**Tensegrity robotic sound sculpture**

**Who needs it, and why**
- Our research group studies how people respond to a machine body that breathes and sings. We need one for our own gallery experiments.
- Seven struts are held apart in a web of cords. Three of them drive the breathing, and three carry the voices.
- Yearly volume: one.

**Presence and movement**
- At least 1.7 m tall at rest. In every pose it stays within 3.5 m by 3.5 m of floor and 2.8 m of height.
- No strut touches another.
- On a full breath, part of the body shifts by at least 120 mm within 10 s.
- Design load: 300 N along each breathing strut.

**Sound**
- Five tones: 247, 277, 330, 370 and 554 Hz.
- Each has a vibrato made in the air by something visitors can see, adjustable up to 7 Hz.

**Site and supply**
- Dry indoor gallery with a level floor that may not be drilled. A hoist is available for erection.
- One lead from the ceiling brings 24 V DC (limited to 10 A), an RS-485 pair and the attendant's stop loop. The piece may draw 120 W.
- Duty: breathing eight hours a day for 80 days.
- Total mass at most 20 kg.

**Safety**
- A stop on the piece, besides the attendant's. Releasing either starts nothing.
- It holds its pose when power fails.
- No driven joint can crush a finger.
- One broken cord should not bring it down.

**Service and cost**
- The electronics of any voice can be changed with the piece standing.
- Parts and bought-in work: about €4,000. There is no budget for tooling that a single piece must pay off.

The designer's answer:

## What the web asks of a strut

A strut in such a web carries thrust along its axis and little else. The design load is 300 N, and I allow 450 N at the peak. Buckling does not set the tube: the front leg, 2,504 mm long when fully out and taken as 40 x 1.5 mm aluminium throughout, buckles at π² × 70,000 × 33,700 / 2,504² = 3.7 kN. Mass and the room inside set it.

By a statics estimate, still to be tested, the legs carry up to 180 N at rest and 240 N with all three out, and no cord pulls more than 125 N.

## Three legs stand, four struts float

The floor may not be drilled, so three struts stand on it as legs, their feet tied in a triangle of polyester line. The other four hang. The mast is 1,785 mm long, starts 350 mm up and rises at 64.7°, which puts its top at 350 + 1,785 × sin 64.7° = 1.96 m. The longest strut, 2,594 mm, sets the width of 2.4 m.

| Question | Taken | Dropped, and why |
|---|---|---|
| What breathes | legs that lengthen | Winches on cords: 125 N on a 30 mm drum needs 1.9 N m, and an open drum traps fingers |
| Screw | ball screw 8 x 2 | Trapezoidal 8 x 2, about 36% efficient: 0.40 N m at 450 N, beyond the 0.35 N m motor, and 11 W of heat in a plastic piston at 300 N |
| Strut | aluminium tube, 7 kg in all | Steel of the same section: 21 kg, over the limit by itself |
| Air column | stopped quarter wave, 336 mm for 247 Hz | Open half wave: about twice as long |
| Cord ends | printed crowns | Machined metal: fourteen ends in eight shapes, each with its own set-up, do not suit €4,000 |

## Cords that give, cords that hold

A web of stiff line would lock the legs. Of 34 cords, 13 are shock cord, 14 nylon and seven polyester. The floating struts hang in nylon and line, and the rubber gives for the breath.

Rubber takes a set, so each of the six main shock cords has a three-hole slider, which takes it up under load. Four bends of 70° at a friction of 0.2 hold e^(0.2 × 4.9), just over 2.6 times the pull behind them.

Cords are tied round bars 5 mm square in the crowns. Under a pull that lasts for weeks, PETG should bear no more than about a third of its strength of some 45 MPa, or 15 MPa. At the widest hole, a 4 mm bar with a section modulus of about 10 mm³ would bear 125 N × 8.5 / 4 / 10 = 27 MPa; the 5 mm bar, with about 20 mm³, bears 13 MPa. A 6 mm bar would bear 7 MPa, but crowd the open crowns that two voice boards leave through. Creep needs watching: a crown must first hold 125 N for weeks on test.

## A drive that hides in a leg

A 36 mm gear motor fits the 47 mm bore of a 50 mm tube, so the legs are 50 mm outside and a 40 mm push tube slides out of them by 150 mm.

- **Torque:** 300 N × 2 mm / (2π × 0.9) = 0.11 N m. The motor is rated at 0.35 N m, and a current limit of 0.78 A holds the drive to 450 N.
- **Speed:** 600 rpm × 2 mm = 20 mm/s, so a full stroke takes 7.5 s.
- **Thrust:** it passes from a steel spindle into two 608 bearings in an aluminium block. Shared evenly, the peak loads each to about a sixth of its static rating of 1.4 kN; handbooks allow such small ball bearings a quarter in pure thrust. Unmatched, one may take it all: 0.21 at 300 N, but a third at the peak, so the outer rings must be shimmed to share it as each drive is built.
- **Guidance:** an acetal piston runs in the leg and an acetal bush guides the push tube. The ball nut floats 0.8 mm a side in the piston, so only its friction loads the screw sideways.
- **Twist:** the web turns a leg with an estimated 1.7 N m. Two keys take 1.7 / (2 × 0.0217) = 39 N each.
- **Holding:** a ball screw runs back under load, so each motor has a spring-applied brake.

On two legs the top cap closes to within a few millimetres of the bush. A sleeve on the cap covers that gap over the whole stroke, 1.5 mm off the leg. The front leg's cap stays more than a metre from its bush and needs none.

## A clear pipe that carries no thrust

Each voice is a 40 x 2 mm acrylic tube in line with its strut, where the disc can be seen. Acrylic should not carry the strut, so three 3 mm aluminium fins take the thrust past it, clamped in slit collars. A piston with an O-ring sets the pitch.

For vibrato, a disc turns 19 mm inside the tube's mouth. Shaking the piston instead would drag its O-ring 14 times a second at 7 Hz. The disc closes the tube twice a turn: 250 rpm gives 8.3 Hz.

## One of each: how the pieces are made

With one sculpture a year, nothing can pay for a mould. Stock is sawn, sheet is laser-cut, and odd shapes are printed with their overhangs sloped to stand without support.

| Pieces | Material | Process |
|---|---|---|
| Strut and push tubes, guard sleeves | aluminium 6063-T6 | sawn, polished; the tubes also drilled, mast and boom milled for hatches |
| Caps, plugs, collars, rings, clips, bridges, foot, deck, switch case, sleds, sliders | PETG | filament printing |
| Fins, nut keepers, hatch covers | aluminium 5052-H32 | laser-cut; covers also rolled |
| Resonators; tuning pistons | acrylic | sawn, drilled; turned |
| Vibrato discs | resin | resin printing |
| Bushes, pistons | acetal | turned, milled |
| Bearing blocks and covers | aluminium 6061-T6 | turned, milled |
| Spindles, couplings | free-cutting steel | turned; spindles also milled |
| Keys; guide rods | stainless steel 304 | sawn; keys also drilled |
| Wipers | felt | laser-cut |
| Circuit boards | FR4 | etched |

Motors, ball screws, bearings, speakers, switches and cords are bought.

## Power, leads and stopping

The three motors draw 3 × 0.78 A at the peak and everything else 1.1 A: 3.4 A, or 83 W. Each leg and each voice has its own board on the bus, so only a few thin leads cross the web, and these unplug at the open crowns.

Either stop drops a two-pole relay. It cuts the motor rail and the voice rail and parts them, so a motor that the web drives backward cannot feed a brake. Only the start button pulls the relay in again.

## Building it and getting back in

1. Build each drive on the bench, slide it into its leg from above, then fit board, caps and foot.
2. Press each vibrato pin and its bearing together by the inner ring, so that no force crosses the balls. Slide the pair in with glue.
3. Clamp each resonator between its fins and tune it.
4. Hang the legs and then the other struts from the hoist, tie the base and the rest of the web, and tighten in rounds.

Three voice boards sit behind sound modules and come out sideways through 104 x 30 mm hatches. The other two leave through open crowns.

## Check against the brief

- **Height and room:** 1.96 m for the 1.7 m asked, and about 2.4 x 2.0 m at rest, met. Crowns may travel an estimated 330 mm, which still fits (2.4 + 2 × 0.33 = 3.1 m of 3.5 m, and 2.3 m of 2.8 m high); to be tested.
- **Struts apart:** 25 mm at least, by estimate; to be tested. It holds only if the main cords are taken up once they lose a tenth of their pull.
- **Breath:** met by calculation; about 143 mm between the limit switches, in 7.2 s at 300 N, where 120 mm in 10 s would do.
- **Tones and vibrato:** columns of 144 to 336 mm, tuned by ear or meter; to be tested. Vibrato rate met by calculation, 8.3 Hz unloaded; at 7 Hz the motor still has 0.16 × 0.04 N m = 6 N mm for one small bearing and the air.
- **Site and supply:** met. Nothing is fixed to the floor, one lead comes in, and the piece draws 83 W of its 120 W at the peak.
- **Mass:** about 16 kg estimated, under the limit of 20 kg (tubes 7, drives 3.3, printed parts 2, fins 1.7, the rest 2); to be weighed.
- **Duty:** 80 days of 15 s breaths make 154,000. At 300 N, a screw with a dynamic rating of 1.3 kN lasts (1,300 / 300)³ million turns, or 540,000 breaths. Motor brushes, rubber and the acetal guides, which slide 44 km, are to be tested.
- **Stops:** met by the circuit.
- **Holding without power:** brakes fitted, their torque not yet specified; each must hold 300 N × 2 mm × 0.9 / (2π) = 0.09 N m at the screw; to be tested.
- **Fingers:** met at the joints. The sleeves still overlap their legs by 25 mm when fully out, and the vibrato disc pushes with 0.04 N m / 17.2 mm = 2.3 N at its rim, 13 N at its hub. Between moving struts, the 25 mm that ISO 13854 asks for a finger is only estimated; to be tested.
- **One broken cord:** missed. The five thick main cords have no backup (the thin white lines beside two of them hang slack and are not counted), and if one parts the web comes down. Doubling them would stiffen and crowd the web, so they are inspected and renewed on schedule, and visitors stay outside its reach. Each of the five must also get a polyester line on bars of its own, wound loosely round the cord so that it cannot droop among the struts, and just slack at the cord's longest, to catch the web without stiffening it. So must any other cord that the web cannot spare, such as the lines between the feet and the one to the mast's foot; the front foot has one bar free for three such lines, and must get two more. Its length and the jerk are to be worked out and tried under the hoist; it takes some of the room between struts.
- **Voice electronics:** met for all five: boards of 96 x 28 mm pass the hatches, and crowns at least 35 mm wide. The legs' drive boards are harder: the floor lies 32 to 38 mm beyond each leg's open end, so the leg must be lifted.
- **Cost:** not costed; all parts and bought-in work must be priced against the €4,000 before ordering. Printed crowns, sawn stock and the absence of moulds serve it.

The model below has no catching lines yet. They must be in it, with the foot's two further bars, before it is released for building.

design.py (build123d, millimetres) builds the pieces and their assembly, and ends with product, the parts list, where each made piece names the folder of its shop programs. Its other words: bodies: what moves as one, the first standing still; joins: how the copies of a body hold; joints: a tree, each at 0 in the pose drawn; stops: copies that meet at the end of a range; couples: gears, screws, belts and cables; springs: their two ends; cables: drawn only; order: each copy with the way it comes from, and how far; show: about six seconds of the product at work; yearly: how many are made in a year; spec: the ratings, loads, sizes and flows of such a product; drives: what moves each axis; tolerances: datums, sizes and fits that matter, by piece. Part 1 of 3:

FILE: design.py
"""Tensegrity sound sculpture: seven struts in a web of cords, three of them breathing, three of them singing."""
import math
from types import SimpleNamespace as Sizes

from build123d import *


# ---------------------------------------------------------------- stock and fits
BIG, SMALL, WALL = 50, 40, 1.5  # polished aluminium tube, cold drawn to EN 754-8: within 0.15 on its mean diameter and 0.35 at any point
CLEAR_D, CLEAR_BORE = 40, 36  # acrylic tube
PLAY = 0.2  # a side, in printed sockets
EDGE = 0.5  # broken edges and lead-ins
PILOT, PASS, HEAD_ROOM = 2.3, 3.4, 6.2  # holes for 2.9 tapping screws and for M3
TAPPER_L = 9.5

# ---------------------------------------------------------------- nodes
RIM = 5  # width and height of the bar that a cord is tied round
EYE_HOLE, CROWN_DEEP = 5.5, 10.8
THREADING = 0.5  # a slack cord passes each hole with at least this to spare
EYE_BORE = 7.15  # inside of a tied eye
LEDGE = 2.5  # the shoulder that a tube's end bears on
CAP_SCREW_AT, CAP_SEAT = 7, 3.5  # a cap's two screws: from the tube's end, and their heads above its wall
DOWEL = 3.2  # the holes that their tips enter
RING_CAP = Sizes(d=58, tube=BIG, floor=14, length=28, skirt=0, spigot=0, eyes=12)
FOOT_CAP = Sizes(d=58, tube=BIG, floor=14, length=80, skirt=0, spigot=0, eyes=12)
ROD_CAP = Sizes(d=58, tube=SMALL, floor=19, length=33, skirt=0, spigot=20, eyes=12)  # the spigot carries a guard sleeve
SKIRT_CAP = Sizes(d=58, tube=SMALL, floor=19, length=33, skirt=32, spigot=20, eyes=12)
END_CAP = Sizes(d=47, tube=SMALL, floor=14, length=55, skirt=0, spigot=0, eyes=8)
PLUG = Sizes(d=SMALL, length=104, spigot=8, bore=28, vent=5, eyes=10)
SLEEVE = Sizes(d=48, wall=4, shoulder=120, length=176, bore=28, board_at=60, eyes=10, port=16, port_at=106, port_turn=90)  # the port passes a six-way plug of 13.8 x 4.5
SLIDER = Sizes(web=3.5, end=2.75, side=4.75, lead_in=0.8)  # round and between its three holes
SLIDERS = {"Fine slider": Sizes(cord=4, thick=4), "Slider": Sizes(cord=6, thick=5), "Wide slider": Sizes(cord=8, thick=6)}  # cord: the thickest that it takes, slack
for each in SLIDERS.values():
    each.bore = each.cord + THREADING
    each.holes = [SLIDER.end + each.bore / 2 + k * (each.bore + SLIDER.web) for k in range(3)]

# ---------------------------------------------------------------- sound modules; z runs from the strut's end toward the exciter
FIN_T = 3.04
FIN_EDGE = 20.2  # radius of a fin's inner edge
STEP_R, STEP_L = 16, 8  # the step that takes the tube's thrust
TAB_R, TAB_L = 17, 14  # the tab that keys a plug
FIN_CORNER, SPARE_D, SPARE_PITCH, SPARE_IN, SPARE_BACK = 2, 4, 70, 9, (14, 32)
FIN_ANGLES = (0, 120, 240)
# A collar is drawn as clamped. The heels of its slit jaws grip their fin, and the jaws rock on them to close the slit, which stays open: it has 1.96 of travel, down to a bore of 39.38.
# The smallest tube, 39.85, in a bore printed 0.2 large takes 1.1 of that; the rest is for grip and retightening.
COLLAR = Sizes(bore=SMALL, od=46, flange=37, jaws=13, slit=5, heel=2.5, slot=FIN_T + PLAY, notch=23.2, pocket=2, nut=5.8, screw_turn=60)
BOLT_R, BOLT_PITCH = 30.5, 24
LONG, SHORT = 56, 40  # collars
WINDOW = {LONG: 10, SHORT: 18}  # where a fin's tab passes each
LUG_T = 7
CLIP = Sizes(bore=CLEAR_D + 2 * PLAY, od=46, length=14, lug=34, screw=29, notch=23.4)
SEAT = Sizes(bore=48.4, od=66, length=9, lug=44, screw=39, notch=33.6, relief=24.5, turn=75)
SPEAKER = Sizes(width=52, deep=32, cut=48, pitch=42, hole=3.4, tray=18, magnet=40, magnet_t=8, magnet_bore=20, plate=3, sheet=0.8)
DRIVER = Sizes(d=32, rim=8, deep=14.5)  # the exciter in the sleeve of strut D
VIBRATO = Sizes(turn=200, face=21.5, pocket=38, boss=24.5, disc=34.4, vane=1.2, hub=6, pin=16, pin_proud=2, hole=4.4, dowel_turn=290)
N20 = Sizes(width=12, thick=10, gears=9, can=15, back=32, shaft=3, flat=2.5, shaft_l=10, boss=4, boss_h=0.8)
# The motor's cap presses on its flat, and meets the cradle's walls after 0.2, so its screws cannot overbend it
MOTOR_CAP = Sizes(length=10, width=27, thick=3, pitch=20, squeeze=0.2, prong=1.6)
INSERT = Sizes(d=4, length=3)
LAMP_TURN, LAMP_SEAT = 70, 24.8
TUNER = Sizes(d=35.2, length=14, root=32, groove=3.3, cord=2.5, thread=4, deep=8, stem=40, stem_in=6.5)
SEAL_LEAD = (0.8, 2)  # the resonator's chamfer: how much wider a side, and how deep
SOUND_SPEED = 343000  # mm/s

# opens: 1 where the resonator's mouth faces away from the strut's end that z runs from, -1 where it faces that end
LONG_MODULE = Sizes(fin=(40, 536), knee=395, radii=(42, 54, 38), collars=((40, LONG), (480, LONG)), keyed=True, steps=(472,), tube=(104, 385), opens=1, clips=(), speaker=True)
SHORT_MODULE = Sizes(fin=(32, 420), knee=300, radii=(42, 54, 38), collars=((32, SHORT), (380, SHORT)), keyed=True, steps=(372,), tube=(104, 290), opens=1, clips=(), speaker=True)
SLEEVE_MODULE = Sizes(fin=(120, 776), knee=610, radii=(42, 54, 38), collars=((120, LONG), (720, LONG)), keyed=True, steps=(712,), tube=(184, 590), opens=-1, clips=(402,),
                      speaker=False)  # its resonator runs on to 8 mm from the driver
SPAN_MODULE = Sizes(fin=(1124, 1876), knee=1736, radii=(38, 50, 38), collars=((1124, LONG), (1296, SHORT), (1820, LONG)), keyed=False, steps=(1336, 1812), tube=(1350, 1724), opens=1,
                    clips=(1456, 1596), speaker=True)
VIBRATO_IN = 19  # from the mouth, where tongs reach the butterfly
for each in (LONG_MODULE, SHORT_MODULE, SLEEVE_MODULE, SPAN_MODULE):
    each.closed, each.mouth = each.tube[::each.opens]
    each.vibrato = each.mouth - each.opens * VIBRATO_IN

# ---------------------------------------------------------------- breathing drive; z runs out of the mouth of the outer tube
STROKE, REST = 150, 5  # REST: how far it stands from its inner stop
LEAD, SCREW_D, SCREW_L, SCREW_FLAT = 2, 8, 200, 3
IN_TUBE = BIG - 2 * WALL - 0.4  # what is screwed fast in the outer tube
BUSH = Sizes(flange=7, rim=1, nose=43, length=100, bore=SMALL + 0.5, groove=44, groove_at=0.5, felt=3, squeeze=0.3, screw_at=-32)
FLOAT = 0.8  # a side: the piston bears on the leg's bore, at most 0.5 off its axis, and reaches neither the ball nut nor the rods
PISTON = Sizes(d=46.4, skirt=15, skirt_bore=SMALL, floor=14, socket=20, socket_bore=SMALL + 0.4, rod_hole=8, corner=3.2, magnet_r=17, magnet_turn=60, pin_turn=135)
KEEPER = Sizes(d=39.4, bore=12, thick=FIN_T, screw_r=16, screw_turn=125)
# Two keys, held in the bearing cover and in the bush, take the web's twist of up to 1.7 N m: 39 N each, 58 MPa, and 0.2 mm or half a degree at mid-stroke.
KEY = Sizes(width=10, thick=2, r=20.7, seat=10.1, slot=10.2, slot_floor=19, tip=11, lead_in=1, pin_at=4.5)
PIN = Sizes(d=3, length=10, wall=0.6, slot=0.36, sunk=0.5)
NUT = Sizes(flange=27, flats=18, thick=4, barrel=14, length=16, circle=21, hole=3.4, angles=(30, 150, 210, 330))  # the flanged nut of a 0802 ball screw
NUT_POCKET = Sizes(length=NUT.flange + 2 * FLOAT, width=NUT.flats + 2 * FLOAT, deep=NUT.thick + PLAY, bore=NUT.barrel + 2 * FLOAT)
COVER = Sizes(height=16, spigot=0.9, sink=7.5)
BLOCK = Sizes(height=46, bore=18, seat=15, pilot=3, slot=5, slot_floor=12.5, screw_at=38, thread=8, drilled=10.2, port=5)
SPINDLE = Sizes(head=16, height=17, nose=11.5, nose_h=2, socket=12, seat=8.001, journal=24, flat_l=9, screw_at=11)
COUPLING = Sizes(d=16, length=26, screws=(7, 20))
GUIDE = Sizes(d=6, wall=1.5, length=210, r=13.5, slip=6.2)
BRIDGE = Sizes(length=36.4, width=13, height=15, deep=12)
MOTOR = Sizes(d=36, can_d=35.8, gear=33, can=57, brake=22, encoder=14, shaft=8, shaft_l=20, flat_l=15, boss=22, boss_h=2.5, circle=28, deep=7)
B608, B683 = Sizes(bore=8, ring=12.5, d=22, wide=7), Sizes(bore=3, ring=4.3, d=7, wide=3)
MAGNET = Sizes(d=5, thick=3, seat=5.2, deep=3.1)
# The magnet gives the reed 5.8 mT at the stop and 3 mT, which closes it, 3.5 mm before. Its side lobe of 1.6 mT leaves it open.
REED = Sizes(d=2.7, length=10, beyond=1)
# On legs B and C a sleeve covers the gap between cap and bush over the whole stroke. It stands 1.5 off the leg, where all plays and tolerances add to 1.1,
# and its mouth rides on a felt liner, which also centres it while its glue sets
GUARD = Sizes(d=55, wall=1, overlap=25, glue=0.1, liner=20)
PISTON_Z = -BUSH.length - (STROKE - REST) - PISTON.socket - PISTON.floor
PUSH_Z = PISTON_Z + PISTON.floor
COVER_Z = PISTON_Z - PISTON.skirt - REST - COVER.height
BLOCK_Z = COVER_Z - BLOCK.height
KEY_L = KEY.tip - BUSH.length - COVER_Z
BEARING_Z = COVER_Z - BLOCK.seat
SPINDLE_Z = BEARING_Z + 2 * B608.wide
COUPLING_Z = BEARING_Z - COUPLING.length

# ---------------------------------------------------------------- boards in the struts; x runs away from their loads
BOARD = Sizes(length=96, width=28, thick=1.6, pitch=88, hole=3.2)
SLED = Sizes(width=20, height=9.3, relief=3.5, pad=13, corner=(3.5, 7), end=8, screws=16, peg=3, peg_h=1.2, grip=3)
BOARD_IN = 80  # from the tube's mouth
# A board behind a sound module comes out sideways, on the cover of a hatch at the back of its strut, with the web standing
HATCH = Sizes(at=130, turn=180, length=104, width=30, corner=4.8, lap=12, arc=120, sheet=1.21)
HATCH_SCREWS = [side * (HATCH.length + HATCH.lap) / 2 for side in (-1, 1)]
# Each sled: the bore that it lies in, and its tail, which ends just inside the mouth
SLEDS = {"Board sled": (SMALL, 0), "Tube sled": (SMALL - 2 * WALL, BOARD_IN - BOARD.length / 2 - 1), "Leg sled": (BIG - 2 * WALL, BOARD_IN - BOARD.length / 2 - 1)}
SOCKET_HEIGHT = 8.5
VOICE_SOCKETS = {"speaker": (-36, -7), "lamp": (-36, 7), "vibrato": (-29, 0), "boom": (20, -6), "mast": (20, 6), "bus in": (28, 0), "bus out": (36, 0)}
DRIVE_SOCKETS = {"motor": (-35.5, 0), "limits": (-28, 0), "bus in": (28, 0), "bus out": (36, 0)}

# ---------------------------------------------------------------- front foot; on its deck x runs to the left, y down the strut
FOOT = Sizes(toe=46, toe_l=70, toe_edge=2, wide=57, corner=9, length=198, floor=140, bore=38, port=9, port_at=100, roll=29)
EAR = Sizes(r=44, wide=26, height=22, pocket=10, deep=14, pitch=10, eyes=4)
DECK = Sizes(thick=4.5, sunk=1.5, z=120, screws=24, post=5, post_d=7)
P_CLIP = Sizes(width=10, thick=1.2, reach=8, hole=4.4, pilot=2.8)
CLIPS = {"Supply lead clip": (6, 125), "Bus lead clip": (5, 96)}  # under the foot: the lead's diameter, and where it crosses
DECK_OUTLINE = [(-22, -44), (74, -44), (74, -4), (86, -4), (86, 56), (48, 56), (48, 44), (-22, 44)]
CASE = Sizes(width=44, length=84, height=30, wall=2, button_at=(3, -29), start_at=(-13.5, -27), meter_at=2, pilots=((6, 29), (-6, 29)), notch=(12, 6), ties=(-17, 21))
TIE = Sizes(width=3.6, thick=1.2)
BUTTON = Sizes(barrel=16, head=18, head_h=2, stem=14, knob=16, knob_h=4, travel=2.5, deep=20, nut=18)  # even pressed home, its knob stands 3.7 above all else on the case
START = Sizes(barrel=7, head=9, head_h=1.5, knob=5, travel=1, deep=14)
PILOT_LAMP = Sizes(d=5, head=6.5, head_h=1.5, deep=10)
METER = Sizes(width=24, length=28, deep=12, bezel=1.5)
STRIP = Sizes(x=37, poles=10, pitch=8, length=79, width=16.5, height=13, hole=2.7, tube=4.4, bore=2.8, screw=2.5, head=4, apart=4.2, fixed=32)
CAPACITOR = Sizes(at=(61, -22), d=25, height=22, cup=8)
HUB = Sizes(at=(68, 26), width=34, length=58, holes=((12, -24.5), (-12, 24.5)))
HUB_SOCKETS = {"supply": (-11.5, -17.5), "rails": (-11.5, 2), "stop": (6, 24.5)}

# ---------------------------------------------------------------- struts: tube lengths, then start, heading and rise of each
LEG_L, REAR_LEG_L, FRONT_LEG_L, PUSH_L, FRONT_PUSH_L = 1930, 1855, 1080, 314, 1385
GUARD_L = PUSH_Z + PUSH_L + ROD_CAP.floor - ROD_CAP.length + STROKE - REST + GUARD.overlap
MAST_L, BOOM_L, LEFT_L, RIGHT_L, CROSS_L = 925, 920, 1322, 760, 1960
STRUTS = {"A": ((58, -500, 350), 89.3, 64.7), "B": ((833, 163, None), 193.8, 41.9), "C": ((-590, 676, None), -40.4, 37.3), "D": ((-207, -872, 1258), 64.9, 10.8),
          "E": ((-1094, 676, 843), -19.9, 8.7), "F": ((-943, 615, 662), -10.1, 9.7), "G": ((-250, -972, None), 84.4, 34.2)}  # None: it stands on the floor
MOUTH = {"B": RING_CAP.floor + LEG_L, "C": RING_CAP.floor + REAR_LEG_L, "G": FOOT.floor + FRONT_LEG_L}
LENGTH = {"A": LONG_MODULE.collars[-1][0] + MAST_L + SHORT_MODULE.collars[-1][0],
          "B": MOUTH["B"] + PUSH_Z + PUSH_L + ROD_CAP.floor, "C": MOUTH["C"] + PUSH_Z + PUSH_L + ROD_CAP.floor,
          "D": SLEEVE_MODULE.collars[-1][0] + BOOM_L + LONG_MODULE.collars[-1][0],
          "E": SPAN_MODULE.collars[-1][0] + RIGHT_L + END_CAP.floor, "F": CROSS_L + 2 * RING_CAP.floor,
          "G": MOUTH["G"] + PUSH_Z + FRONT_PUSH_L + ROD_CAP.floor}
# Each node: its crown, and how it is turned about its strut. 0 is the strut's start, 1 its far end.
NODES = {"A0": (PLUG, 128), "A1": (PLUG, 212), "B0": (FOOT_CAP, 270), "B1": (ROD_CAP, 90), "C0": (RING_CAP, 105), "C1": (SKIRT_CAP, 255), "D0": (SLEEVE, 187), "D1": (PLUG, 198),
         "E0": (END_CAP, 136), "E1": (END_CAP, 224), "F0": (RING_CAP, 90), "F1": (RING_CAP, 270), "G0": (EAR, FOOT.roll), "G1": (ROD_CAP, -FOOT.roll)}
# Each voice: the node that it is measured from, its module, and its pitch in Hz (B, C sharp, E, F sharp, C sharp)
VOICES = {"E": ("E0", SPAN_MODULE, 247), "D near": ("D0", SLEEVE_MODULE, 277), "A low": ("A0", LONG_MODULE, 330), "D far": ("D1", LONG_MODULE, 370), "A top": ("A1", SHORT_MODULE, 554)}

# ---------------------------------------------------------------- tendons
CORD_COLOURS = {2: "white", 3: "black", 4: "black"}  # by diameter


def shock_cord(size, d, colour="black"):
    """size: its diameter as bought; d: as tied. It pulls about 1.5 N a mm2 of its size at half stretch, and its braid locks at twice its length."""
    return Sizes(size=size, d=d, name=f"shock cord {size} mm", material="rubber NR", finish=f"{colour} rubber", grams_m=0.75 * d * d, elastic=True)


SHOCK = {d: shock_cord(d, d) for d in (3, 4)}
TAUT = {4: shock_cord(4, 3, "white"), 6: shock_cord(6, 5), 7: shock_cord(7, 5.5), 8: shock_cord(8, 6.5)}
NYLON = {d: Sizes(size=d, d=d, name=f"braided nylon cord {d} mm, {200 * d * d} N", material="nylon cord", finish=f"{colour} cord", grams_m=0.6 * d * d, elastic=True) for d, colour in CORD_COLOURS.items()}
LINE = {d: Sizes(size=d, d=d, name=f"braided polyester cord {d} mm, {200 * d * d} N", material="polyester cord", finish="black cord", grams_m=0.7 * d * d, elastic=False) for d in (3, 4)}
# Two nodes: the eye on each, the cord, how far from the first node its slider sits (negative: from the second), and the pull in N that it is tied to
# Each floating strut hangs in nylon and line, and the shock cords give for the breath. With the legs anywhere in their strokes, no cord or strut comes within 25 mm of a strut
# that it is not tied to. Each main cord has a slider, which takes it up under load whenever its rubber has lost a tenth of its pull.
TENDONS = {
    "B0 C0": ((9, 7), LINE[3], 895, 77), "C0 G0": ((3, 0), LINE[3], 620, 49), "B0 G0": ((2, 3), LINE[3], 330, 53), "B1 C1": ((6, 10), SHOCK[3], 480, 8), "C1 G1": ((1, 9), NYLON[2], 0, 67),
    "B1 G1": ((4, 11), TAUT[4], 205, 22), "B1 G0": ((11, 1), TAUT[8], 465, 63), "C1 B0": ((7, 5), NYLON[2], 0, 47), "G1 C0": ((4, 10), TAUT[7], 100, 47), "B1 A0": ((10, 7), TAUT[8], -80, 76),
    "C1 A0": ((8, 1), LINE[3], 190, 113), "C0 A0": ((2, 5), TAUT[6], -280, 35), "A1 B1": ((5, 5), NYLON[3], 150, 79), "A1 C1": ((9, 0), TAUT[7], -400, 54),
    "A1 D0": ((3, 7), LINE[4], -345, 38), "A1 D1": ((7, 3), NYLON[4], 110, 39), "A1 E1": ((8, 2), SHOCK[4], 0, 16), "A1 G1": ((6, 10), NYLON[4], 0, 9), "B1 D0": ((8, 5), SHOCK[4], 0, 7),
    "C1 D0": ((9, 1), SHOCK[4], 0, 6), "E1 D0": ((7, 0), NYLON[3], 0, 13), "D1 E1": ((0, 3), NYLON[4], 0, 13), "D1 F1": ((8, 1), SHOCK[3], 0, 8), "G1 D1": ((7, 5), NYLON[4], 0, 7),
    "B0 E1": ((6, 5), LINE[3], 0, 7), "B1 E0": ((2, 1), NYLON[4], 0, 23), "C0 E0": ((0, 3), SHOCK[3], 0, 8), "E0 G1": ((6, 1), NYLON[2], 170, 22), "B1 F0": ((1, 2), NYLON[3], 0, 12),
    "C0 F0": ((11, 6), NYLON[3], 0, 8), "G1 F0": ((2, 10), NYLON[3], 0, 15), "C1 F1": ((3, 9), NYLON[4], 0, 10), "B0 F1": ((7, 7), LINE[3], 0, 8), "G1 F1": ((6, 2), SHOCK[4], 0, 11),
}
WHIPPING = {"D1 E1": (50, 250, 11)}  # a tail wound round the span: from, to, diameter
HUNG = {"A": "C1 A0", "E": "B0 E1", "D": "A1 D0", "F": "B0 F1"}
# How far the web lets each of those knots tilt, lean and turn over the legs' whole strokes, in degrees; they move together, never one alone
KNOT_SWING = {"knot C1 of A": ((-3, 4), (-4, 3), (-3, 3)), "knot A0 of A": ((-3, 3), (-3, 6), (-3, 3)), "knot B0 of E": ((-3, 3), (-3, 3), (-3, 3)), "knot E1 of E": ((-4, 3), (-5, 3), (-3, 3)),
              "knot A1 of D": ((-4, 3), (-3, 3), (-3, 3)), "knot D0 of D": ((-3, 3), (-3, 3), (-3, 3)), "knot B0 of F": ((-4, 3), (-8, 3), (-3, 3)), "knot F1 of F": ((-7, 3), (-3, 9), (-3, 4))}
KNOT_AXES = ("tilt", "lean", "turn")

LOW, HIGH = (Align.CENTER, Align.CENTER, Align.MIN), (Align.CENTER, Align.CENTER, Align.MAX)
UP, DOWN, HOME = (0, 0, 1), (0, 0, -1), Location()
FLIP = Rot(180, 0, 0)


# ================================================================ places
def turn(angle):
    return Rot(0, 0, angle)


def lift(z):
    return Pos(0, 0, z)


def polar(r, angle, z=0):
    return (r * math.cos(math.radians(angle)), r * math.sin(math.radians(angle)), z)


def radial(r, angle, z):
    """A place whose z points away from the axis."""
    return turn(angle) * Pos(r, 0, z) * Rot(0, 90, 0)


def across(r, angle, z, offset):
    """A place beside the fin at that angle, whose z points away from the fin."""
    return turn(angle) * Pos(r, offset, z) * Rot(-90 if offset > 0 else 90, 0, 0)


def spot(frame, point=(0, 0, 0)):
    return (frame * Pos(*point)).position


def way(frame, direction=UP):
    return spot(frame, direction) - frame.position


def strut(name):
    """z runs along the strut, x lies level."""
    (x, y, z), heading, rise = STRUTS[name]
    up, along = math.sin(math.radians(rise)), math.cos(math.radians(rise))
    if z is None:
        half, edge = (FOOT.toe / 2, FOOT.toe_edge) if name == "G" else (RING_CAP.d / 2, EDGE)
        z = max(half * along - edge * up, (half - edge) * along)
    return Location(Plane((x, y, z), x_dir=polar(1, heading + 90), z_dir=polar(along, heading, up)))


def node(name):
    """z runs from that end into the strut."""
    start = strut(name[0])
    return (start if name[1] == "0" else start * lift(LENGTH[name[0]]) * FLIP) * turn(NODES[name][1])


def ear_eye(number):
    return turn(180 * (number // 2)) * Pos(EAR.r - RIM / 2, (number % 2 - 0.5) * EAR.pitch, FOOT.length - RIM / 2)


def eye(name, number):
    """The middle of the bar that a cord is tied round; x points outward."""
    crown = NODES[name][0]
    if crown is EAR:
        return node(name) * ear_eye(number)
    return node(name) * turn(360 * number / crown.eyes) * Pos((crown.d - RIM) / 2, 0, RIM / 2)


def span(tendon):
    """A tendon's two eyes, its two knots, and its own frame: z runs from knot to knot."""
    numbers, cord, slider, _ = TENDONS[tendon]
    eyes = [eye(name, number) for name, number in zip(tendon.split(), numbers)]
    knots = [spot(e, (EYE_BORE / 2 + 1.1 * cord.d, 0, 0)) for e in eyes]
    along = (knots[1] - knots[0]).normalized()
    out, length = way(eyes[slider < 0], (1, 0, 0)), (knots[1] - knots[0]).length
    return Sizes(eyes=eyes, knots=knots, length=length, doubled=lift(length) * FLIP if slider < 0 else HOME, slider=abs(slider),
                 frame=Location(Plane(knots[0], x_dir=out - along * out.dot(along), z_dir=along)))


def slider_of(tendon):
    return next(name for name, slider in SLIDERS.items() if slider.cord >= TENDONS[tendon][1].size)


def eye_hole(crown, number):
    """Wide enough for the thickest cord that any copy of that crown takes there."""
    sizes = [cord.size for tendon, (numbers, cord, _, _) in TENDONS.items() for end, k in zip(tendon.split(), numbers) if NODES[end][0] is crown and k == number]
    return max([EYE_HOLE, *(size + THREADING for size in sizes)])


def on_sled(bore, angle, z, inward=1):
    """The underside of a board in a tube of that bore."""
    return turn(angle) * Location(Plane((bore / 2 - SLED.height, 0, z), x_dir=(0, 0, inward), z_dir=(-1, 0, 0)))


def air_column(hertz):
    """A quarter wave, less the end correction of the open mouth."""
    return round(SOUND_SPEED / (4 * hertz) - 0.3 * CLEAR_BORE)


# ================================================================ features
def outline(points, plane=Plane.XZ):
    with BuildSketch(plane) as sketch:
        Polygon(*points, align=None)
    return sketch.sketch


def sink(places, d, depth):
    """Holes that go in from each place."""
    with Locations(*places):
        Cylinder(d / 2, depth, align=HIGH, mode=Mode.SUBTRACT)


def funnel(places, d):
    """A lead-in at the mouth of each hole."""
    with Locations(*places):
        Cone(d / 2 - EDGE, d / 2 + EDGE, 2 * EDGE, align=HIGH, mode=Mode.SUBTRACT)


def eye_holes(crown):
    for k in range(crown.eyes):
        d = eye_hole(crown, k)
        sink([radial(crown.d / 2, 360 * k / crown.eyes, RIM + d / 2)], d, RIM + 1 + d - EYE_HOLE)


def ring_slots(angles, floor, width, bottom, height):
    """Straight slots along a round piece, from that radius outward."""
    with Locations(*[turn(angle) * Pos(floor, 0, bottom) for angle in angles]):
        Box(BIG, width, height, align=(Align.MIN, Align.CENTER, Align.MIN), mode=Mode.SUBTRACT)


def lugs(ring):
    """A lug beside each fin, with a pilot hole for its screw."""
    for angle in FIN_ANGLES:
        with Locations(turn(angle) * Pos(ring.bore / 2, -FIN_T / 2 - PLAY, 0)):
            Box(ring.lug - ring.bore / 2, LUG_T - PLAY, ring.length, align=(Align.MIN, Align.MAX, Align.MIN))
    sink([across(ring.screw, angle, ring.length / 2, FIN_T / 2) for angle in FIN_ANGLES], PILOT, FIN_T + LUG_T)


# ================================================================ tubes
def pair(z, d, angle=0):
    return [(z, angle, d), (z, angle + 180, d)]


def sled_holes(z, angle):
    return [(z - SLED.screws / 2, angle, PASS), (z, angle, DOWEL), (z + SLED.screws / 2, angle, PASS)]


def collar_screw(length):
    """How far along a collar the screw stands that places it and keeps the tube from turning."""
    return WINDOW[length] + TAB_L / 2


def leg_holes(length):
    return [*pair(CAP_SCREW_AT, DOWEL), *sled_holes(BOARD_IN, 270), *pair(length + BLOCK_Z + BLOCK.screw_at, 4.2), *pair(length + BUSH.screw_at, DOWEL)]


def push_holes(length):
    return [*pair(PISTON.socket / 2, PIN.d, PISTON.pin_turn), *pair(length - CAP_SCREW_AT, DOWEL)]


def far_side(name, angle):
    """Where an angle of a strut's far node lies, seen from its first."""
    return -angle - NODES[name + "1"][1] - NODES[name + "0"][1]


def collar_hole(z, length):
    return (z + collar_screw(length), COLLAR.screw_turn, PILOT)


def far_collar_hole(name, length, collar):
    return (length - collar_screw(collar), far_side(name, COLLAR.screw_turn), PILOT)


HATCHES = {"Mast tube": (HATCH.at, MAST_L - HATCH.at), "Boom tube": (BOOM_L - HATCH.at,)}


def hatch_holes(name):
    return [(z + along, HATCH.turn, PILOT) for z in HATCHES[name] for along in HATCH_SCREWS]


# Outside diameter, length, and holes as (z, angle, diameter)
TUBES = {"Leg tube": (BIG, LEG_L, leg_holes(LEG_L)),
         "Rear leg tube": (BIG, REAR_LEG_L, leg_holes(REAR_LEG_L)),
         "Front leg tube": (BIG, FRONT_LEG_L, leg_holes(FRONT_LEG_L)),
         "Push tube": (SMALL, PUSH_L, push_holes(PUSH_L)),
         "Front push tube": (SMALL, FRONT_PUSH_L, push_holes(FRONT_PUSH_L)),
         "Mast tube": (SMALL, MAST_L, [collar_hole(0, LONG), far_collar_hole("A", MAST_L, SHORT), *hatch_holes("Mast tube")]),
         "Boom tube": (SMALL, BOOM_L, [collar_hole(0, LONG), far_collar_hole("D", BOOM_L, LONG), *hatch_holes("Boom tube")]),
         "Left span tube": (SMALL, LEFT_L, pair(CAP_SCREW_AT, DOWEL) + [collar_hole(z - END_CAP.floor, length) for z, length in SPAN_MODULE.collars[:2]]),
         "Right span tube": (SMALL, RIGHT_L, [collar_hole(0, LONG), *sled_holes(RIGHT_L - BOARD_IN, 270), *pair(RIGHT_L - CAP_SCREW_AT, DOWEL)]),
         "Cross tube": (BIG, CROSS_L, pair(CAP_SCREW_AT, DOWEL) + pair(CROSS_L - CAP_SCREW_AT, DOWEL))}


def resonator_holes(module):
    z = module.vibrato - module.tube[0]
    return [*pair(z, VIBRATO.hole, VIBRATO.turn), (z, VIBRATO.dowel_turn, DOWEL)]


def tube(d, wall, length, holes=()):
    with BuildPart() as part:
        with BuildSketch():
            Circle(d / 2)
            Circle(d / 2 - wall, mode=Mode.SUBTRACT)
        extrude(amount=length)
        for z, angle, size in holes:
            sink([radial(d / 2, angle, z)], size, wall + 1)
    return part.part


def make_strut_tube(name):
    d, length, holes = TUBES[name]
    with BuildPart() as part:
        add(tube(d, WALL, length, holes))
        for z in HATCHES.get(name, ()):
            with BuildSketch(Plane(radial(0, HATCH.turn, z))):
                RectangleRounded(HATCH.length, HATCH.width, HATCH.corner)
            extrude(amount=d, mode=Mode.SUBTRACT)
    return part.part


HATCH_COVER_HOLES = [*sled_holes(0, 0), *[(z, 0, PASS) for z in HATCH_SCREWS]]


def make_hatch_cover():
    """Sheet, rolled to lie on the tube; the board's sled is screwed to its inside"""
    half, r = HATCH.length / 2 + HATCH.lap, SMALL / 2
    with BuildPart() as part:
        revolve(outline([(r, -half), (r + HATCH.sheet, -half), (r + HATCH.sheet, half), (r, half)], Plane.XZ.rotated((0, 0, -HATCH.arc / 2))), Axis.Z, HATCH.arc)
        for z, angle, d in HATCH_COVER_HOLES:
            sink([radial(r + HATCH.sheet, angle, z)], d, 2 * HATCH.sheet)
    return part.part


def make_resonator(module):
    """The end that the piston's O-ring enters is chamfered."""
    length = module.tube[1] - module.tube[0]
    with BuildPart() as part:
        add(tube(CLEAR_D, (CLEAR_D - CLEAR_BORE) / 2, length, resonator_holes(module)))
        with Locations(FLIP if module.opens > 0 else lift(length)):
            Cone(CLEAR_BORE / 2, CLEAR_BORE / 2 + SEAL_LEAD[0], SEAL_LEAD[1], align=HIGH, mode=Mode.SUBTRACT)
    return part.part


def make_guide_rod():
    with BuildPart() as part:
        revolve(ring_section(land(GUIDE.d, 0, GUIDE.length), [(GUIDE.d - 2 * GUIDE.wall, z) for z in (0, GUIDE.length)]), Axis.Z)
    return part.part


def make_guard_sleeve():
    return tube(GUARD.d, GUARD.wall, GUARD_L)


def make_guard_liner():
    return tube(GUARD.d - 2 * GUARD.wall, (GUARD.d - BIG) / 2 - GUARD.wall, GUARD.liner)


# ================================================================ nodes
def make_cap(cap):
    """A socket for the tube, and an open crown that the cords are tied through."""
    r, seat, ledge = cap.d / 2, cap.tube / 2 + PLAY, cap.tube / 2 - LEDGE
    crown, top, over, under = r - RIM, cap.length + cap.spigot, GUARD.d / 2 + PLAY, GUARD.d / 2 - GUARD.wall - GUARD.glue
    hem = cap.length + cap.skirt
    mouth = [(r, hem), (over + EDGE, hem), (over, hem - EDGE), (over, cap.length)] if cap.skirt else [(r, cap.length)]
    if cap.spigot:
        mouth += [(under, cap.length), (under, top - EDGE), (under - EDGE, top)]
    screws = [radial(r, angle, cap.floor + CAP_SCREW_AT) for angle in (0, 180)]
    with BuildPart() as part:
        revolve(outline([(crown + EDGE, 0), (r - EDGE, 0), (r, EDGE), *mouth, (seat + EDGE, top), (seat, top - EDGE), (seat, cap.floor), (ledge, cap.floor),
                         (ledge, CROWN_DEEP + crown - ledge), (crown, CROWN_DEEP), (crown, EDGE)]), Axis.Z)
        eye_holes(cap)
        sink(screws, INSERT.d, r - ledge)
        if r > cap.tube / 2 + CAP_SEAT:
            sink(screws, HEAD_ROOM, r - cap.tube / 2 - CAP_SEAT)
    return part.part


def cap_screws(tube_d, floor):
    return [radial(tube_d / 2 + CAP_SEAT, angle, floor + CAP_SCREW_AT) for angle in (0, 180)]


def tab_of(module):
    z, length = module.collars[0]
    return z + WINDOW[length]


def key_slots(module):
    """For the fins' tabs, and a pilot hole for the collar's screw."""
    z, angle, d = collar_hole(*module.collars[0])
    sink([radial(SMALL / 2, angle, z)], d, TAPPER_L)
    for angle in FIN_ANGLES:
        with Locations(turn(angle) * Pos(TAB_R - PLAY, 0, tab_of(module))):
            Box(SMALL / 2, FIN_T + 2 * PLAY, TAB_L + 2 * PLAY, align=(Align.MIN, Align.CENTER, Align.MIN), mode=Mode.SUBTRACT)


def make_plug():
    """The end of a strut beyond a module: crown, key slots for the fins, and a spigot for the resonator."""
    r, bore, spigot, end = PLUG.d / 2, PLUG.bore / 2, CLEAR_BORE / 2 - PLAY, PLUG.length + PLUG.spigot
    crown = r - RIM
    with BuildPart() as part:
        revolve(outline([(crown + EDGE, 0), (r - EDGE, 0), (r, EDGE), (r, PLUG.length), (spigot, PLUG.length), (spigot, end - EDGE), (spigot - EDGE, end), (PLUG.vent / 2, end),
                         (PLUG.vent / 2, end - RIM), (bore, end - RIM - bore + PLUG.vent / 2), (bore, CROWN_DEEP + crown - bore), (crown, CROWN_DEEP), (crown, EDGE)]), Axis.Z)
        eye_holes(PLUG)
        key_slots(LONG_MODULE)
    return part.part


def make_sleeve_plug():
    """The near end of strut D, long enough to house a voice board, with a seat for the driver at its inner end."""
    r, bore = SLEEVE.d / 2, SLEEVE.bore / 2
    crown, neck = r - RIM, SLEEVE.shoulder - SLEEVE.wall
    room = r - SLEEVE.wall  # behind the bars the wall is thinner, and leaves the board its room
    with BuildPart() as part:
        revolve(outline([(crown + EDGE, 0), (r - EDGE, 0), (r, EDGE), (r, SLEEVE.shoulder), (SMALL / 2, SLEEVE.shoulder), (SMALL / 2, SLEEVE.length), (bore, SLEEVE.length),
                         (bore, neck), (room, neck - room + bore), (room, RIM + EDGE + room - crown), (crown, RIM + EDGE), (crown, EDGE)]), Axis.Z)
        eye_holes(SLEEVE)
        key_slots(SLEEVE_MODULE)
        for z, angle, d in sled_holes(SLEEVE.board_at, 180):
            sink([radial(r, angle, z)], d, RIM + 1)
        sink([lift(SLEEVE.length)], DRIVER.d + 2 * PLAY, DRIVER.rim)
        funnel([lift(SLEEVE.length)], DRIVER.d + 2 * PLAY)
        with BuildSketch(Plane.YZ.rotated((0, 0, SLEEVE.port_turn))):  # the leads' way in, with a roof that prints without support
            with Locations((0, SLEEVE.port_at)):
                Circle(SLEEVE.port / 2)
                Rectangle(SLEEVE.port / 2, SLEEVE.port / 2, rotation=45, align=Align.MIN)
        extrude(amount=r, mode=Mode.SUBTRACT)
    return part.part


def make_slider(name):
    """A guy-line runner: the returning end is knotted behind its first hole, and the standing cord weaves through the other two.
    Four bends of 70 degrees hold 2.6 times the pull behind them at a friction of 0.2, and twice is needed; tipped by hand, it slides under load."""
    slider = SLIDERS[name]
    holes = [Pos(x, 0, 0) for x in slider.holes]
    with BuildPart() as part:
        with BuildSketch():
            RectangleRounded(slider.holes[0] + slider.holes[-1], slider.bore + 2 * SLIDER.side, SLIDER.end, align=(Align.MIN, Align.CENTER))
        extrude(amount=slider.thick)
        sink([hole * FLIP for hole in holes], slider.bore, slider.thick)
        chamfer(part.edges().filter_by(GeomType.CIRCLE).filter_by(lambda e: e.is_closed), SLIDER.lead_in)
    return part.part


def strand(place, d, *points):
    """A cord along points given as (x, z), round each corner."""
    with BuildPart() as part:
        with BuildLine() as path:
            FilletPolyline(*[(x, 0, z) for x, z in points], radius=d / 2 + 0.3)
        with BuildSketch(Plane(path.line @ 0, z_dir=path.line % 0)):
            Circle(d / 2)
        sweep()
    return place * part.part


def make_tendon(name):
    """A cord as tied: an eye and a knot at each end, doubled back as far as its slider."""
    own, cord = span(name), TENDONS[name][1]
    d, r = cord.d, cord.d / 2
    with BuildPart() as part:
        if own.slider:
            slider = SLIDERS[slider_of(name)]
            over, (knot, up, down) = d + slider.thick, (own.slider + x for x in slider.holes)
            add(strand(own.doubled, d, (0, 0), (0, up), (over, up), (over, down), (0, down), (0, own.length)))
            add(strand(own.doubled, d, (over, 3 * d), (over, knot), (0.6 * d, knot)))
            with Locations(own.doubled * Pos(over / 2, 0, 3 * d)):
                Box(over + d + 1, d + 1, 2 * d)  # where it turns back
            with Locations(own.doubled * Pos(-0.15 * d, 0, knot)):
                Sphere(0.9 * d)  # the stopper knot
        else:
            Cylinder(r, own.length, align=LOW)
        with Locations(Location((0, 0, 0), (90, 0, 0)), Location((0, 0, own.length), (90, 0, 0))):
            Sphere(d)
        with Locations(*[own.frame.inverse() * e * Rot(90, 0, 0) for e in own.eyes]):
            Torus(EYE_BORE / 2 + r, r)
        if name in WHIPPING:
            start, end, d = WHIPPING[name]
            with Locations((0, 0, start)):
                Cylinder(d / 2, end - start, align=LOW)
    return part.part


# ================================================================ sound module
def collar_bolts(length):
    return [(length + side * BOLT_PITCH) / 2 for side in (-1, 1)]


def make_fin(module):
    """x runs along the strut, y is the radius. Three fins carry the strut's thrust past the resonator."""
    (start, end), (first, widest, last), knee = module.fin, module.radii, module.knee
    notches = [(z - 0.3 * (z - STEP_L not in module.steps), z + length + 0.3 * (z + length not in module.steps), COLLAR.notch) for z, length in module.collars]
    notches += [(z - CLIP.length / 2 - 0.3, z + CLIP.length / 2 + 0.3, CLIP.notch) for z in (module.vibrato, *module.clips)]
    notches += [(knee - 6, knee + SEAT.length + 1, SEAT.notch), (knee, knee + SPEAKER.deep + 4, SEAT.relief)]
    screws = [(z + at, BOLT_R) for z, length in module.collars for at in collar_bolts(length)]
    screws += [(z, CLIP.screw) for z in (module.vibrato, *module.clips)] + [(knee + SEAT.length / 2, SEAT.screw)]
    spares = [(z, first + (widest - first) * (z - start) / (knee - start) - SPARE_IN) for z in range(knee - 20, start + LONG + 10, -SPARE_PITCH)]
    spares += [(module.collars[-1][0] - back, BOLT_R + 2) for back in SPARE_BACK]
    with BuildPart() as part:
        with BuildSketch() as sketch:
            Polygon((0, FIN_EDGE), (end - start, FIN_EDGE), (end - start, last), (knee - start, widest), (0, first), align=None)
            fillet(sketch.vertices().filter_by(lambda v: v.Y > FIN_EDGE + 1 and abs(v.X + start - knee) > 1), FIN_CORNER)
            for a, b, r in notches:
                with Locations((a - start, 0)):
                    Rectangle(b - a, r, align=Align.MIN, mode=Mode.SUBTRACT)
            with Locations(*[(z - start, STEP_R) for z in module.steps]):
                Rectangle(STEP_L, COLLAR.notch - STEP_R, align=Align.MIN)
            if module.keyed:
                with Locations((tab_of(module) - start, TAB_R)):
                    Rectangle(TAB_L, COLLAR.notch - TAB_R, align=Align.MIN)
            with Locations(*[(z - start, r) for z, r in screws]):
                Circle(PASS / 2, mode=Mode.SUBTRACT)
            with Locations(*[(z - start, r) for z, r in spares if all(math.dist((z, r), s) > 10 for s in screws)]):
                Circle(SPARE_D / 2, mode=Mode.SUBTRACT)
        extrude(amount=FIN_T)
    return part.part


def collar_nuts(places):
    return [across(BOLT_R, angle, z, COLLAR.pocket - COLLAR.jaws / 2) for angle, z in places]


def make_collar(length):
    """A pair of jaws for each fin. The first pair stands on a slit, so that its screws draw the collar shut."""
    bolts = [(angle, z) for angle in FIN_ANGLES for z in collar_bolts(length)]
    with BuildPart() as part:
        with BuildSketch():
            with PolarLocations(0, len(FIN_ANGLES)):
                Rectangle(COLLAR.flange, COLLAR.jaws, align=(Align.MIN, Align.CENTER))
                Rectangle(COLLAR.flange, COLLAR.slot, align=(Align.MIN, Align.CENTER), mode=Mode.SUBTRACT)
            with PolarLocations(COLLAR.flange, len(FIN_ANGLES)):
                RegularPolygon(COLLAR.slot / 2 + EDGE, 4, mode=Mode.SUBTRACT)  # leads the fin in
            Circle(COLLAR.od / 2)
            Circle(COLLAR.bore / 2, mode=Mode.SUBTRACT)
            Rectangle(COLLAR.flange - COLLAR.heel, COLLAR.slit, align=(Align.MIN, Align.CENTER), mode=Mode.SUBTRACT)
        extrude(amount=length)
        funnel([FLIP, lift(length)], COLLAR.bore)
        with Locations(*[turn(angle) * lift(WINDOW[length] - PLAY) for angle in FIN_ANGLES]):
            Box(COLLAR.flange, COLLAR.slot, TAB_L + 2 * PLAY, align=(Align.MIN, Align.CENTER, Align.MIN), mode=Mode.SUBTRACT)
        sink([across(BOLT_R, angle, z, COLLAR.jaws / 2) for angle, z in bolts], PASS, COLLAR.jaws)
        with BuildSketch(*[Plane(place) for place in collar_nuts(bolts)]):
            RegularPolygon(COLLAR.nut / 2, 6, major_radius=False)
        extrude(amount=COLLAR.pocket, mode=Mode.SUBTRACT)
        sink([radial(COLLAR.od / 2, COLLAR.screw_turn, collar_screw(length))], PASS, RIM)
    return part.part


def make_speaker_ring():
    with BuildPart() as part:
        with BuildSketch():
            Circle(SEAT.od / 2)
            Circle(SEAT.bore / 2, mode=Mode.SUBTRACT)
        extrude(amount=SEAT.length)
        lugs(SEAT)
        sink(speaker_screws(SEAT.length), PILOT, SEAT.length)
    return part.part


def speaker_screws(z):
    return [Pos(*polar(SPEAKER.pitch / math.sqrt(2), SEAT.turn + 45 + 90 * k, z)) for k in range(4)]


def make_tube_clip():
    with BuildPart() as part:
        with BuildSketch():
            Circle(CLIP.od / 2)
            Circle(CLIP.bore / 2, mode=Mode.SUBTRACT)
        extrude(amount=CLIP.length)
        lugs(CLIP)
        funnel([FLIP, lift(CLIP.length)], CLIP.bore)
    return part.part


MOTOR_SEAT = radial(VIBRATO.face, VIBRATO.turn, CLIP.length / 2) * FLIP * turn(-90)  # the gear motor's front, in the vibrato ring
RING_DOWEL = radial(CLEAR_D / 2 + CAP_SEAT, VIBRATO.dowel_turn, CLIP.length / 2)  # this screw's tip enters the resonator, and so lines up the shaft's holes
MOTOR_TOP = (CLIP.length + N20.thick) / 2
MOTOR_CAP_SEAT = turn(VIBRATO.turn) * Pos(VIBRATO.pocket - MOTOR_CAP.length / 2, 0, MOTOR_TOP)
MOTOR_CAP_SCREWS = [Pos(0, side * MOTOR_CAP.pitch / 2, MOTOR_CAP.thick) for side in (-1, 1)]


def make_vibrato_ring():
    """A tube clip with a cradle for the gear motor, a bearing seat across from it, and a lamp holder"""
    mid, back = CLIP.length / 2, VIBRATO.turn - 180
    with BuildPart() as part:
        with BuildSketch():
            Circle(CLIP.od / 2)
            with Locations(turn(VIBRATO.turn)):
                RectangleRounded(VIBRATO.pocket, MOTOR_CAP.width, 2 * EDGE, align=(Align.MIN, Align.CENTER))
            with Locations(turn(back)):
                Rectangle(VIBRATO.boss, B683.d + 4, align=(Align.MIN, Align.CENTER))
            with Locations(turn(LAMP_TURN)):
                Rectangle(LAMP_SEAT, 7, align=(Align.MIN, Align.CENTER))
            with Locations(turn(VIBRATO.dowel_turn)):
                Rectangle(CLEAR_D / 2 + CAP_SEAT - 0.3, 2 * INSERT.d, align=(Align.MIN, Align.CENTER))  # the insert stands proud, so that the screw seats on brass
            Circle(CLIP.bore / 2, mode=Mode.SUBTRACT)
        extrude(amount=CLIP.length)
        lugs(CLIP)
        funnel([FLIP, lift(CLIP.length)], CLIP.bore)
        with Locations(turn(VIBRATO.turn) * Pos(VIBRATO.face, 0, mid - N20.thick / 2)):
            Box(VIBRATO.pocket, N20.width + 0.3, CLIP.length, align=(Align.MIN, Align.CENTER, Align.MIN), mode=Mode.SUBTRACT)
        sink([radial(VIBRATO.face, VIBRATO.turn, mid)], VIBRATO.hole, 3)
        sink([radial(VIBRATO.boss, back, mid)], B683.d + 2 * PLAY, B683.wide + PLAY)
        sink([radial(VIBRATO.boss, back, mid)], B683.d - 1.6, 6)
        sink([radial(LAMP_SEAT, LAMP_TURN, mid)], 3 + 2 * PLAY, 6)
        sink([RING_DOWEL], INSERT.d, INSERT.length + 1)
        with Locations(MOTOR_CAP_SEAT * lift(-MOTOR_CAP.squeeze)):
            Box(MOTOR_CAP.length + 2 * EDGE, MOTOR_CAP.width + 2 * EDGE, CLIP.length, align=LOW, mode=Mode.SUBTRACT)
        sink([MOTOR_CAP_SEAT * place for place in MOTOR_CAP_SCREWS], PILOT, TAPPER_L + 2)
    return part.part

def make_motor_cap():
    """It shuts the cradle. Its two prongs lie on the motor's can, behind the corners of the gearbox, so that the motor cannot slide out"""
    behind = VIBRATO.pocket - VIBRATO.face - N20.gears - PLAY
    with BuildPart() as part:
        with BuildSketch(Plane.YZ.offset(MOTOR_CAP.length / 2)):
            Rectangle(N20.width, MOTOR_CAP.prong, align=(Align.CENTER, Align.MAX))
            with Locations((0, -N20.thick / 2)):
                Circle(N20.width / 2 + PLAY / 2, mode=Mode.SUBTRACT)
        extrude(amount=-behind)
        Box(MOTOR_CAP.length, MOTOR_CAP.width, MOTOR_CAP.thick, align=LOW)
        sink(MOTOR_CAP_SCREWS, PASS, MOTOR_CAP.thick)
    return part.part


def make_vibrato_disc():
    """The butterfly; z is its shaft, with the motor at +z"""
    half = VIBRATO.disc / 2 - 0.2
    with BuildPart() as part:
        Cylinder(VIBRATO.disc / 2, VIBRATO.vane, rotation=(0, 90, 0))
        Box(VIBRATO.disc, VIBRATO.disc, 2 * half, mode=Mode.INTERSECT)
        Cylinder(VIBRATO.hub / 2, 2 * half)
        with BuildSketch(Plane.XY.offset(half)):  # the motor's D shaft
            Circle(N20.shaft / 2 + 0.05)
            with Locations((N20.flat - N20.shaft / 2 + 0.05, 0)):
                Rectangle(N20.shaft, N20.shaft, align=(Align.MIN, Align.CENTER), mode=Mode.SUBTRACT)
        extrude(amount=VIBRATO.face - N20.shaft_l - 0.5 - half, mode=Mode.SUBTRACT)
        sink([FLIP * lift(half)], B683.bore + 0.05, half - VIBRATO.boss + VIBRATO.pin - VIBRATO.pin_proud)
        funnel([lift(half), FLIP * lift(half)], N20.shaft + 0.1)
    return part.part


def make_tuning_piston():
    """It closes the air column; a rod screwed into its back sets it."""
    r, root, near, far = TUNER.d / 2, TUNER.root / 2, (TUNER.length - TUNER.groove) / 2, (TUNER.length + TUNER.groove) / 2
    with BuildPart() as part:
        revolve(outline([(0, 0), (r, 0), (r, near), (root, near), (root, far), (r, far), (r, TUNER.length - EDGE), (r - EDGE, TUNER.length), (0, TUNER.length)]), Axis.Z)
        sink([lift(TUNER.length)], TUNER.thread, TUNER.deep)
        sink([lift(TUNER.length)], 3.3, TUNER.deep + 2)
    return part.part


# ================================================================ breathing drive
def ring_section(outside, inside):
    """Both lists run upward, as (diameter, z)."""
    return outline([(d / 2, z) for d, z in outside + inside[::-1]])


def land(d, bottom, top, into=-1):
    """A diameter with a chamfer at each end; into = 1 for a bore."""
    return [(d + into * 2 * EDGE, bottom), (d, bottom + EDGE), (d, top - EDGE), (d + into * 2 * EDGE, top)]


BUSH_OUT = [*land(IN_TUBE, -BUSH.length, 0)[:2], (IN_TUBE, 0), (BIG, 0), (BIG, BUSH.rim), (BUSH.nose, BUSH.flange)]
BUSH_IN = land(BUSH.bore, -BUSH.length, BUSH.flange, 1)
PISTON_TOP = PISTON.floor + PISTON.socket
PISTON_OUT = land(PISTON.d, -PISTON.skirt, PISTON_TOP)
PISTON_IN = [*land(PISTON.skirt_bore, -PISTON.skirt, 0, 1)[:2], (PISTON.skirt_bore, -NUT_POCKET.deep), (NUT_POCKET.bore, -NUT_POCKET.deep),
             (NUT_POCKET.bore, PISTON.floor), (PISTON.socket_bore, PISTON.floor), *land(PISTON.socket_bore, 0, PISTON_TOP, 1)[2:]]
BLOCK_OUT = land(IN_TUBE, 0, BLOCK.height)
BLOCK_IN = [*land(MOTOR.boss + 0.04, 0, BLOCK.pilot, 1)[:2], (MOTOR.boss + 0.04, BLOCK.pilot), (BLOCK.bore, BLOCK.pilot), (BLOCK.bore, BLOCK.height - BLOCK.seat),
            (B608.d, BLOCK.height - BLOCK.seat), *land(B608.d, 0, BLOCK.height, 1)[2:]]
COVER_OUT = [(B608.d - 0.1, -COVER.spigot), (B608.d - 0.1, 0), *land(IN_TUBE - 0.4, 0, COVER.height)]
COVER_IN = [(BLOCK.bore, -COVER.spigot), (BLOCK.bore, COVER.height)]
SPINDLE_OUT = [*land(SPINDLE.seat, -SPINDLE.journal, 0)[:2], (SPINDLE.seat, 0), (SPINDLE.nose, 0), (SPINDLE.nose, SPINDLE.nose_h), *land(SPINDLE.head, SPINDLE.nose_h, SPINDLE.height)]
COUPLING_OUT = [*land(COUPLING.d, 0, COUPLING.length - SPINDLE.nose_h), (SPINDLE.nose, COUPLING.length - SPINDLE.nose_h), (SPINDLE.nose, COUPLING.length)]
COUPLING_IN = land(MOTOR.shaft + 0.03, 0, COUPLING.length, 1)
ROD_ANGLES, KEY_ANGLES = (90, 270), (0, 180)


def motor_screws(z):
    return [Pos(*polar(MOTOR.circle / 2, 45 + 90 * k, z)) for k in range(4)]


def rod_places(z):
    return [Pos(*polar(GUIDE.r, angle, z)) for angle in ROD_ANGLES]


def keeper_screws(z):
    return [Pos(*polar(KEEPER.screw_r, KEEPER.screw_turn + half, z)) for half in (0, 180)]


def nut_screws(z):
    return [Pos(*polar(NUT.circle / 2, angle, z)) for angle in NUT.angles]


MAGNET_SEATS = [Pos(*polar(PISTON.magnet_r, PISTON.magnet_turn + half, PISTON.floor)) for half in (0, 180)]  # the push tube's end shuts the magnets in
PISTON_PINS = [radial(PISTON.d / 2, PISTON.pin_turn + half, PISTON.floor + PISTON.socket / 2) for half in (0, 180)]
KEY_PINS = [radial(KEY.r, angle, KEY.pin_at) for angle in KEY_ANGLES]
ROD_LOCKS = [radial(IN_TUBE / 2, angle, COVER.height / 2) for angle in ROD_ANGLES]
BUSH_SCREWS = [radial(IN_TUBE / 2, angle, BUSH.screw_at) for angle in (0, 180)]
BLOCK_MOUNTS = [radial(IN_TUBE / 2, angle, BLOCK.screw_at) for angle in (0, 180)]
SPINDLE_LOCK = radial(SPINDLE.head / 2, 0, SPINDLE.screw_at)
COUPLING_LOCKS = [radial(COUPLING.d / 2, 0, z) for z in COUPLING.screws]
BLOCK_PORTS = [radial(IN_TUBE / 2, 0, COUPLING_Z - BLOCK_Z + z) for z in COUPLING.screws]  # the ways to those set screws
PORT_AT = SPINDLE_Z - COVER_Z + SPINDLE.screw_at
COVER_PORT = radial(KEY.r, 0, PORT_AT)
KEY_HOLES = [(radial(KEY.thick, 0, KEY.pin_at), PIN.d), (radial(KEY.thick, 0, PORT_AT), BLOCK.port)]


def make_guide_bush():
    """It guides the push tube, holds the wiper and the keys' tips, and is the outer stop."""
    with BuildPart() as part:
        revolve(ring_section(BUSH_OUT, BUSH_IN), Axis.Z)
        sink([lift(BUSH.groove_at + BUSH.felt)], BUSH.groove, BUSH.felt)
        sink(BUSH_SCREWS, INSERT.d, 4)
        ring_slots(KEY_ANGLES, 0, KEY.seat, -BUSH.length, KEY.tip + 1)
    return part.part


def make_wiper():
    return tube(BUSH.groove, (BUSH.groove - SMALL) / 2 + BUSH.squeeze, BUSH.felt)


def make_piston():
    """It carries the push tube, slides in the leg's bore, and runs on the two keys. The ball nut floats in its pocket, held from turning by its flats, and passes only thrust."""
    with BuildPart() as part:
        revolve(ring_section(PISTON_OUT, PISTON_IN), Axis.Z)
        with BuildSketch():
            RectangleRounded(NUT_POCKET.length, NUT_POCKET.width, PISTON.corner)
            Rectangle(PISTON.rod_hole, 2 * GUIDE.r)
        extrude(amount=-NUT_POCKET.deep, mode=Mode.SUBTRACT)
        sink(rod_places(PISTON.floor), PISTON.rod_hole, PISTON.floor + NUT_POCKET.deep)
        sink(keeper_screws(PISTON.floor), 3, PISTON.floor + NUT_POCKET.deep)  # tapped M3
        sink(MAGNET_SEATS, MAGNET.seat, MAGNET.deep)
        sink(PISTON_PINS, PIN.d, 5)
        ring_slots(KEY_ANGLES, KEY.slot_floor, KEY.slot, -PISTON.skirt, PISTON.skirt + PISTON_TOP)
    return part.part


def make_nut_keeper():
    """It shuts the ball nut's pocket, and draws the piston in where the web does not push it."""
    with BuildPart() as part:
        with BuildSketch():
            Circle(KEEPER.d / 2)
            for places, d in (([HOME], KEEPER.bore), (rod_places(0), PISTON.rod_hole), (keeper_screws(0), PASS)):
                with Locations(*places):
                    Circle(d / 2, mode=Mode.SUBTRACT)
        extrude(amount=KEEPER.thick)
    return part.part


def make_key():
    """Bright flat bar, pinned to the bearing cover; the larger hole lets a hex key through to the spindle."""
    with BuildPart() as part:
        Box(KEY.thick, KEY.width, KEY_L, align=(Align.MIN, Align.CENTER, Align.MIN))
        chamfer(part.edges().filter_by(Axis.X).group_by(Axis.Z)[-1], KEY.lead_in)
        for place, d in KEY_HOLES:
            sink([place], d, KEY.thick)
    return part.part


def make_bearing_block():
    """Motor below, thrust bearings above, and a wire slot under each guide rod."""
    with BuildPart() as part:
        revolve(ring_section(BLOCK_OUT, BLOCK_IN), Axis.Z)
        sink(motor_screws(BLOCK.height), PASS, BLOCK.height)
        ring_slots(ROD_ANGLES, BLOCK.slot_floor, BLOCK.slot, 0, BLOCK.height)
        sink(BLOCK_MOUNTS, 4, BLOCK.thread)  # tapped M4
        sink(BLOCK_MOUNTS, 3.3, BLOCK.drilled)
        sink(BLOCK_PORTS, BLOCK.port, IN_TUBE / 2)
    return part.part


def make_bearing_cover():
    with BuildPart() as part:
        revolve(ring_section(COVER_OUT, COVER_IN), Axis.Z)
        sink(motor_screws(COVER.height), PASS, COVER.height)
        sink(motor_screws(COVER.height), 6, COVER.sink)
        sink(rod_places(COVER.height), GUIDE.d + 0.1, COVER.height + COVER.spigot)
        sink(ROD_LOCKS, 3, IN_TUBE / 2 - GUIDE.r)  # tapped M3
        ring_slots(KEY_ANGLES, KEY.r, KEY.seat, 0, COVER.height)
        sink(KEY_PINS, PIN.d, PIN.length - KEY.thick + PIN.sunk)
        sink([COVER_PORT], BLOCK.port, KEY.r)
    return part.part


def flat(z, length):
    with Locations((SCREW_FLAT, 0, z)):
        Box(SCREW_D, SCREW_D, length, align=(Align.MIN, Align.CENTER, Align.MIN), mode=Mode.SUBTRACT)


def make_spindle():
    """The ball screw stands in its socket; its shoulder passes the thrust to the bearings."""
    with BuildPart() as part:
        revolve(ring_section(SPINDLE_OUT, [(0, -SPINDLE.journal), (0, SPINDLE.height)]), Axis.Z)
        sink([lift(SPINDLE.height)], SCREW_D + 0.1, SPINDLE.socket)
        sink([SPINDLE_LOCK], 4, SPINDLE.head / 2)  # tapped M4
        flat(-SPINDLE.journal, SPINDLE.flat_l)
    return part.part


def make_coupling():
    with BuildPart() as part:
        revolve(ring_section(COUPLING_OUT, COUPLING_IN), Axis.Z)
        sink(COUPLING_LOCKS, 4, COUPLING.d / 2)  # tapped M4
    return part.part


def make_bridge():
    """It ties the tips of the guide rods, which carry the limit switches, and steadies the ball screw."""
    with BuildPart() as part:
        with BuildSketch():
            SlotOverall(BRIDGE.length, BRIDGE.width, rotation=90)
            Circle(SCREW_D / 2 + 0.3, mode=Mode.SUBTRACT)
        extrude(amount=BRIDGE.height)
        sink([place * FLIP for place in rod_places(0)], GUIDE.slip, BRIDGE.deep)
    return part.part


# ================================================================ boards and their carriers
def make_sled(name):
    """It lies on the tube's wall and carries a board on three pads. Held by its tail, it is slid in until its peg drops into the tube's hole"""
    bore, tail = SLEDS[name]
    radius = bore / 2 - PLAY
    with BuildPart() as part:
        with BuildSketch(Plane.YZ.offset(-BOARD.length / 2)):
            with Locations((0, radius - SLED.height)):
                Circle(radius)
            Rectangle(SLED.width, 2 * SLED.height, align=(Align.CENTER, Align.MAX), mode=Mode.INTERSECT)
        extrude(amount=BOARD.length + tail)
        room = BOARD.length / 2 - SLED.end - SLED.pad
        with GridLocations(2 * SLED.pad + room, 1, 2, 1):
            Box(room, SLED.width, SLED.relief, align=HIGH, mode=Mode.SUBTRACT)  # for the sockets' pins
        with GridLocations(2 * SLED.pad - SLED.corner[0], SLED.width - SLED.corner[1], 2, 2):
            Box(*SLED.corner, SLED.relief, align=HIGH, mode=Mode.SUBTRACT)  # for the solder under the bridge's thermal vias
        if tail:
            with Locations((BOARD.length / 2, 0, 0)):
                Box(tail - SLED.grip, SLED.width, SLED.relief, align=(Align.MIN, Align.CENTER, Align.MAX), mode=Mode.SUBTRACT)  # leaves a ridge to grip
        with Locations(FLIP * lift(SLED.height - EDGE)):
            Cylinder(SLED.peg / 2, SLED.peg_h + EDGE, align=LOW)
        chamfer(part.edges().sort_by(Axis.Z)[0], EDGE)
        sink([Pos(side * pitch / 2, 0, 0) for side in (-1, 1) for pitch in (BOARD.pitch, SLED.screws)], PILOT, SLED.height)
    return part.part


def board(length, width, holes):
    with BuildPart() as part:
        with BuildSketch():
            Rectangle(length, width)
            with Locations(*holes):
                Circle(BOARD.hole / 2, mode=Mode.SUBTRACT)
        extrude(amount=BOARD.thick)
    return part.part


BOARD_HOLES = [(side * BOARD.pitch / 2, 0) for side in (-1, 1)]


def make_voice_board():
    return board(BOARD.length, BOARD.width, BOARD_HOLES)


def make_drive_board():
    return board(BOARD.length, BOARD.width, BOARD_HOLES)


def make_hub_board():
    return board(HUB.width, HUB.length, HUB.holes)


# ================================================================ front foot
ON_DECK = Location(Plane((0, FOOT.wide / 2 + DECK.thick, DECK.z), x_dir=(1, 0, 0), z_dir=(0, 1, 0)))  # the deck's top, in the foot
DECK_SCREWS = [Pos(0, side * DECK.screws / 2 + 6, 0) for side in (-1, 1)]
HUB_POSTS = [(HUB.at[0] + x, HUB.at[1] + y) for x, y in HUB.holes]
STRIP_SCREWS = [(STRIP.x, side * STRIP.fixed) for side in (-1, 1)]
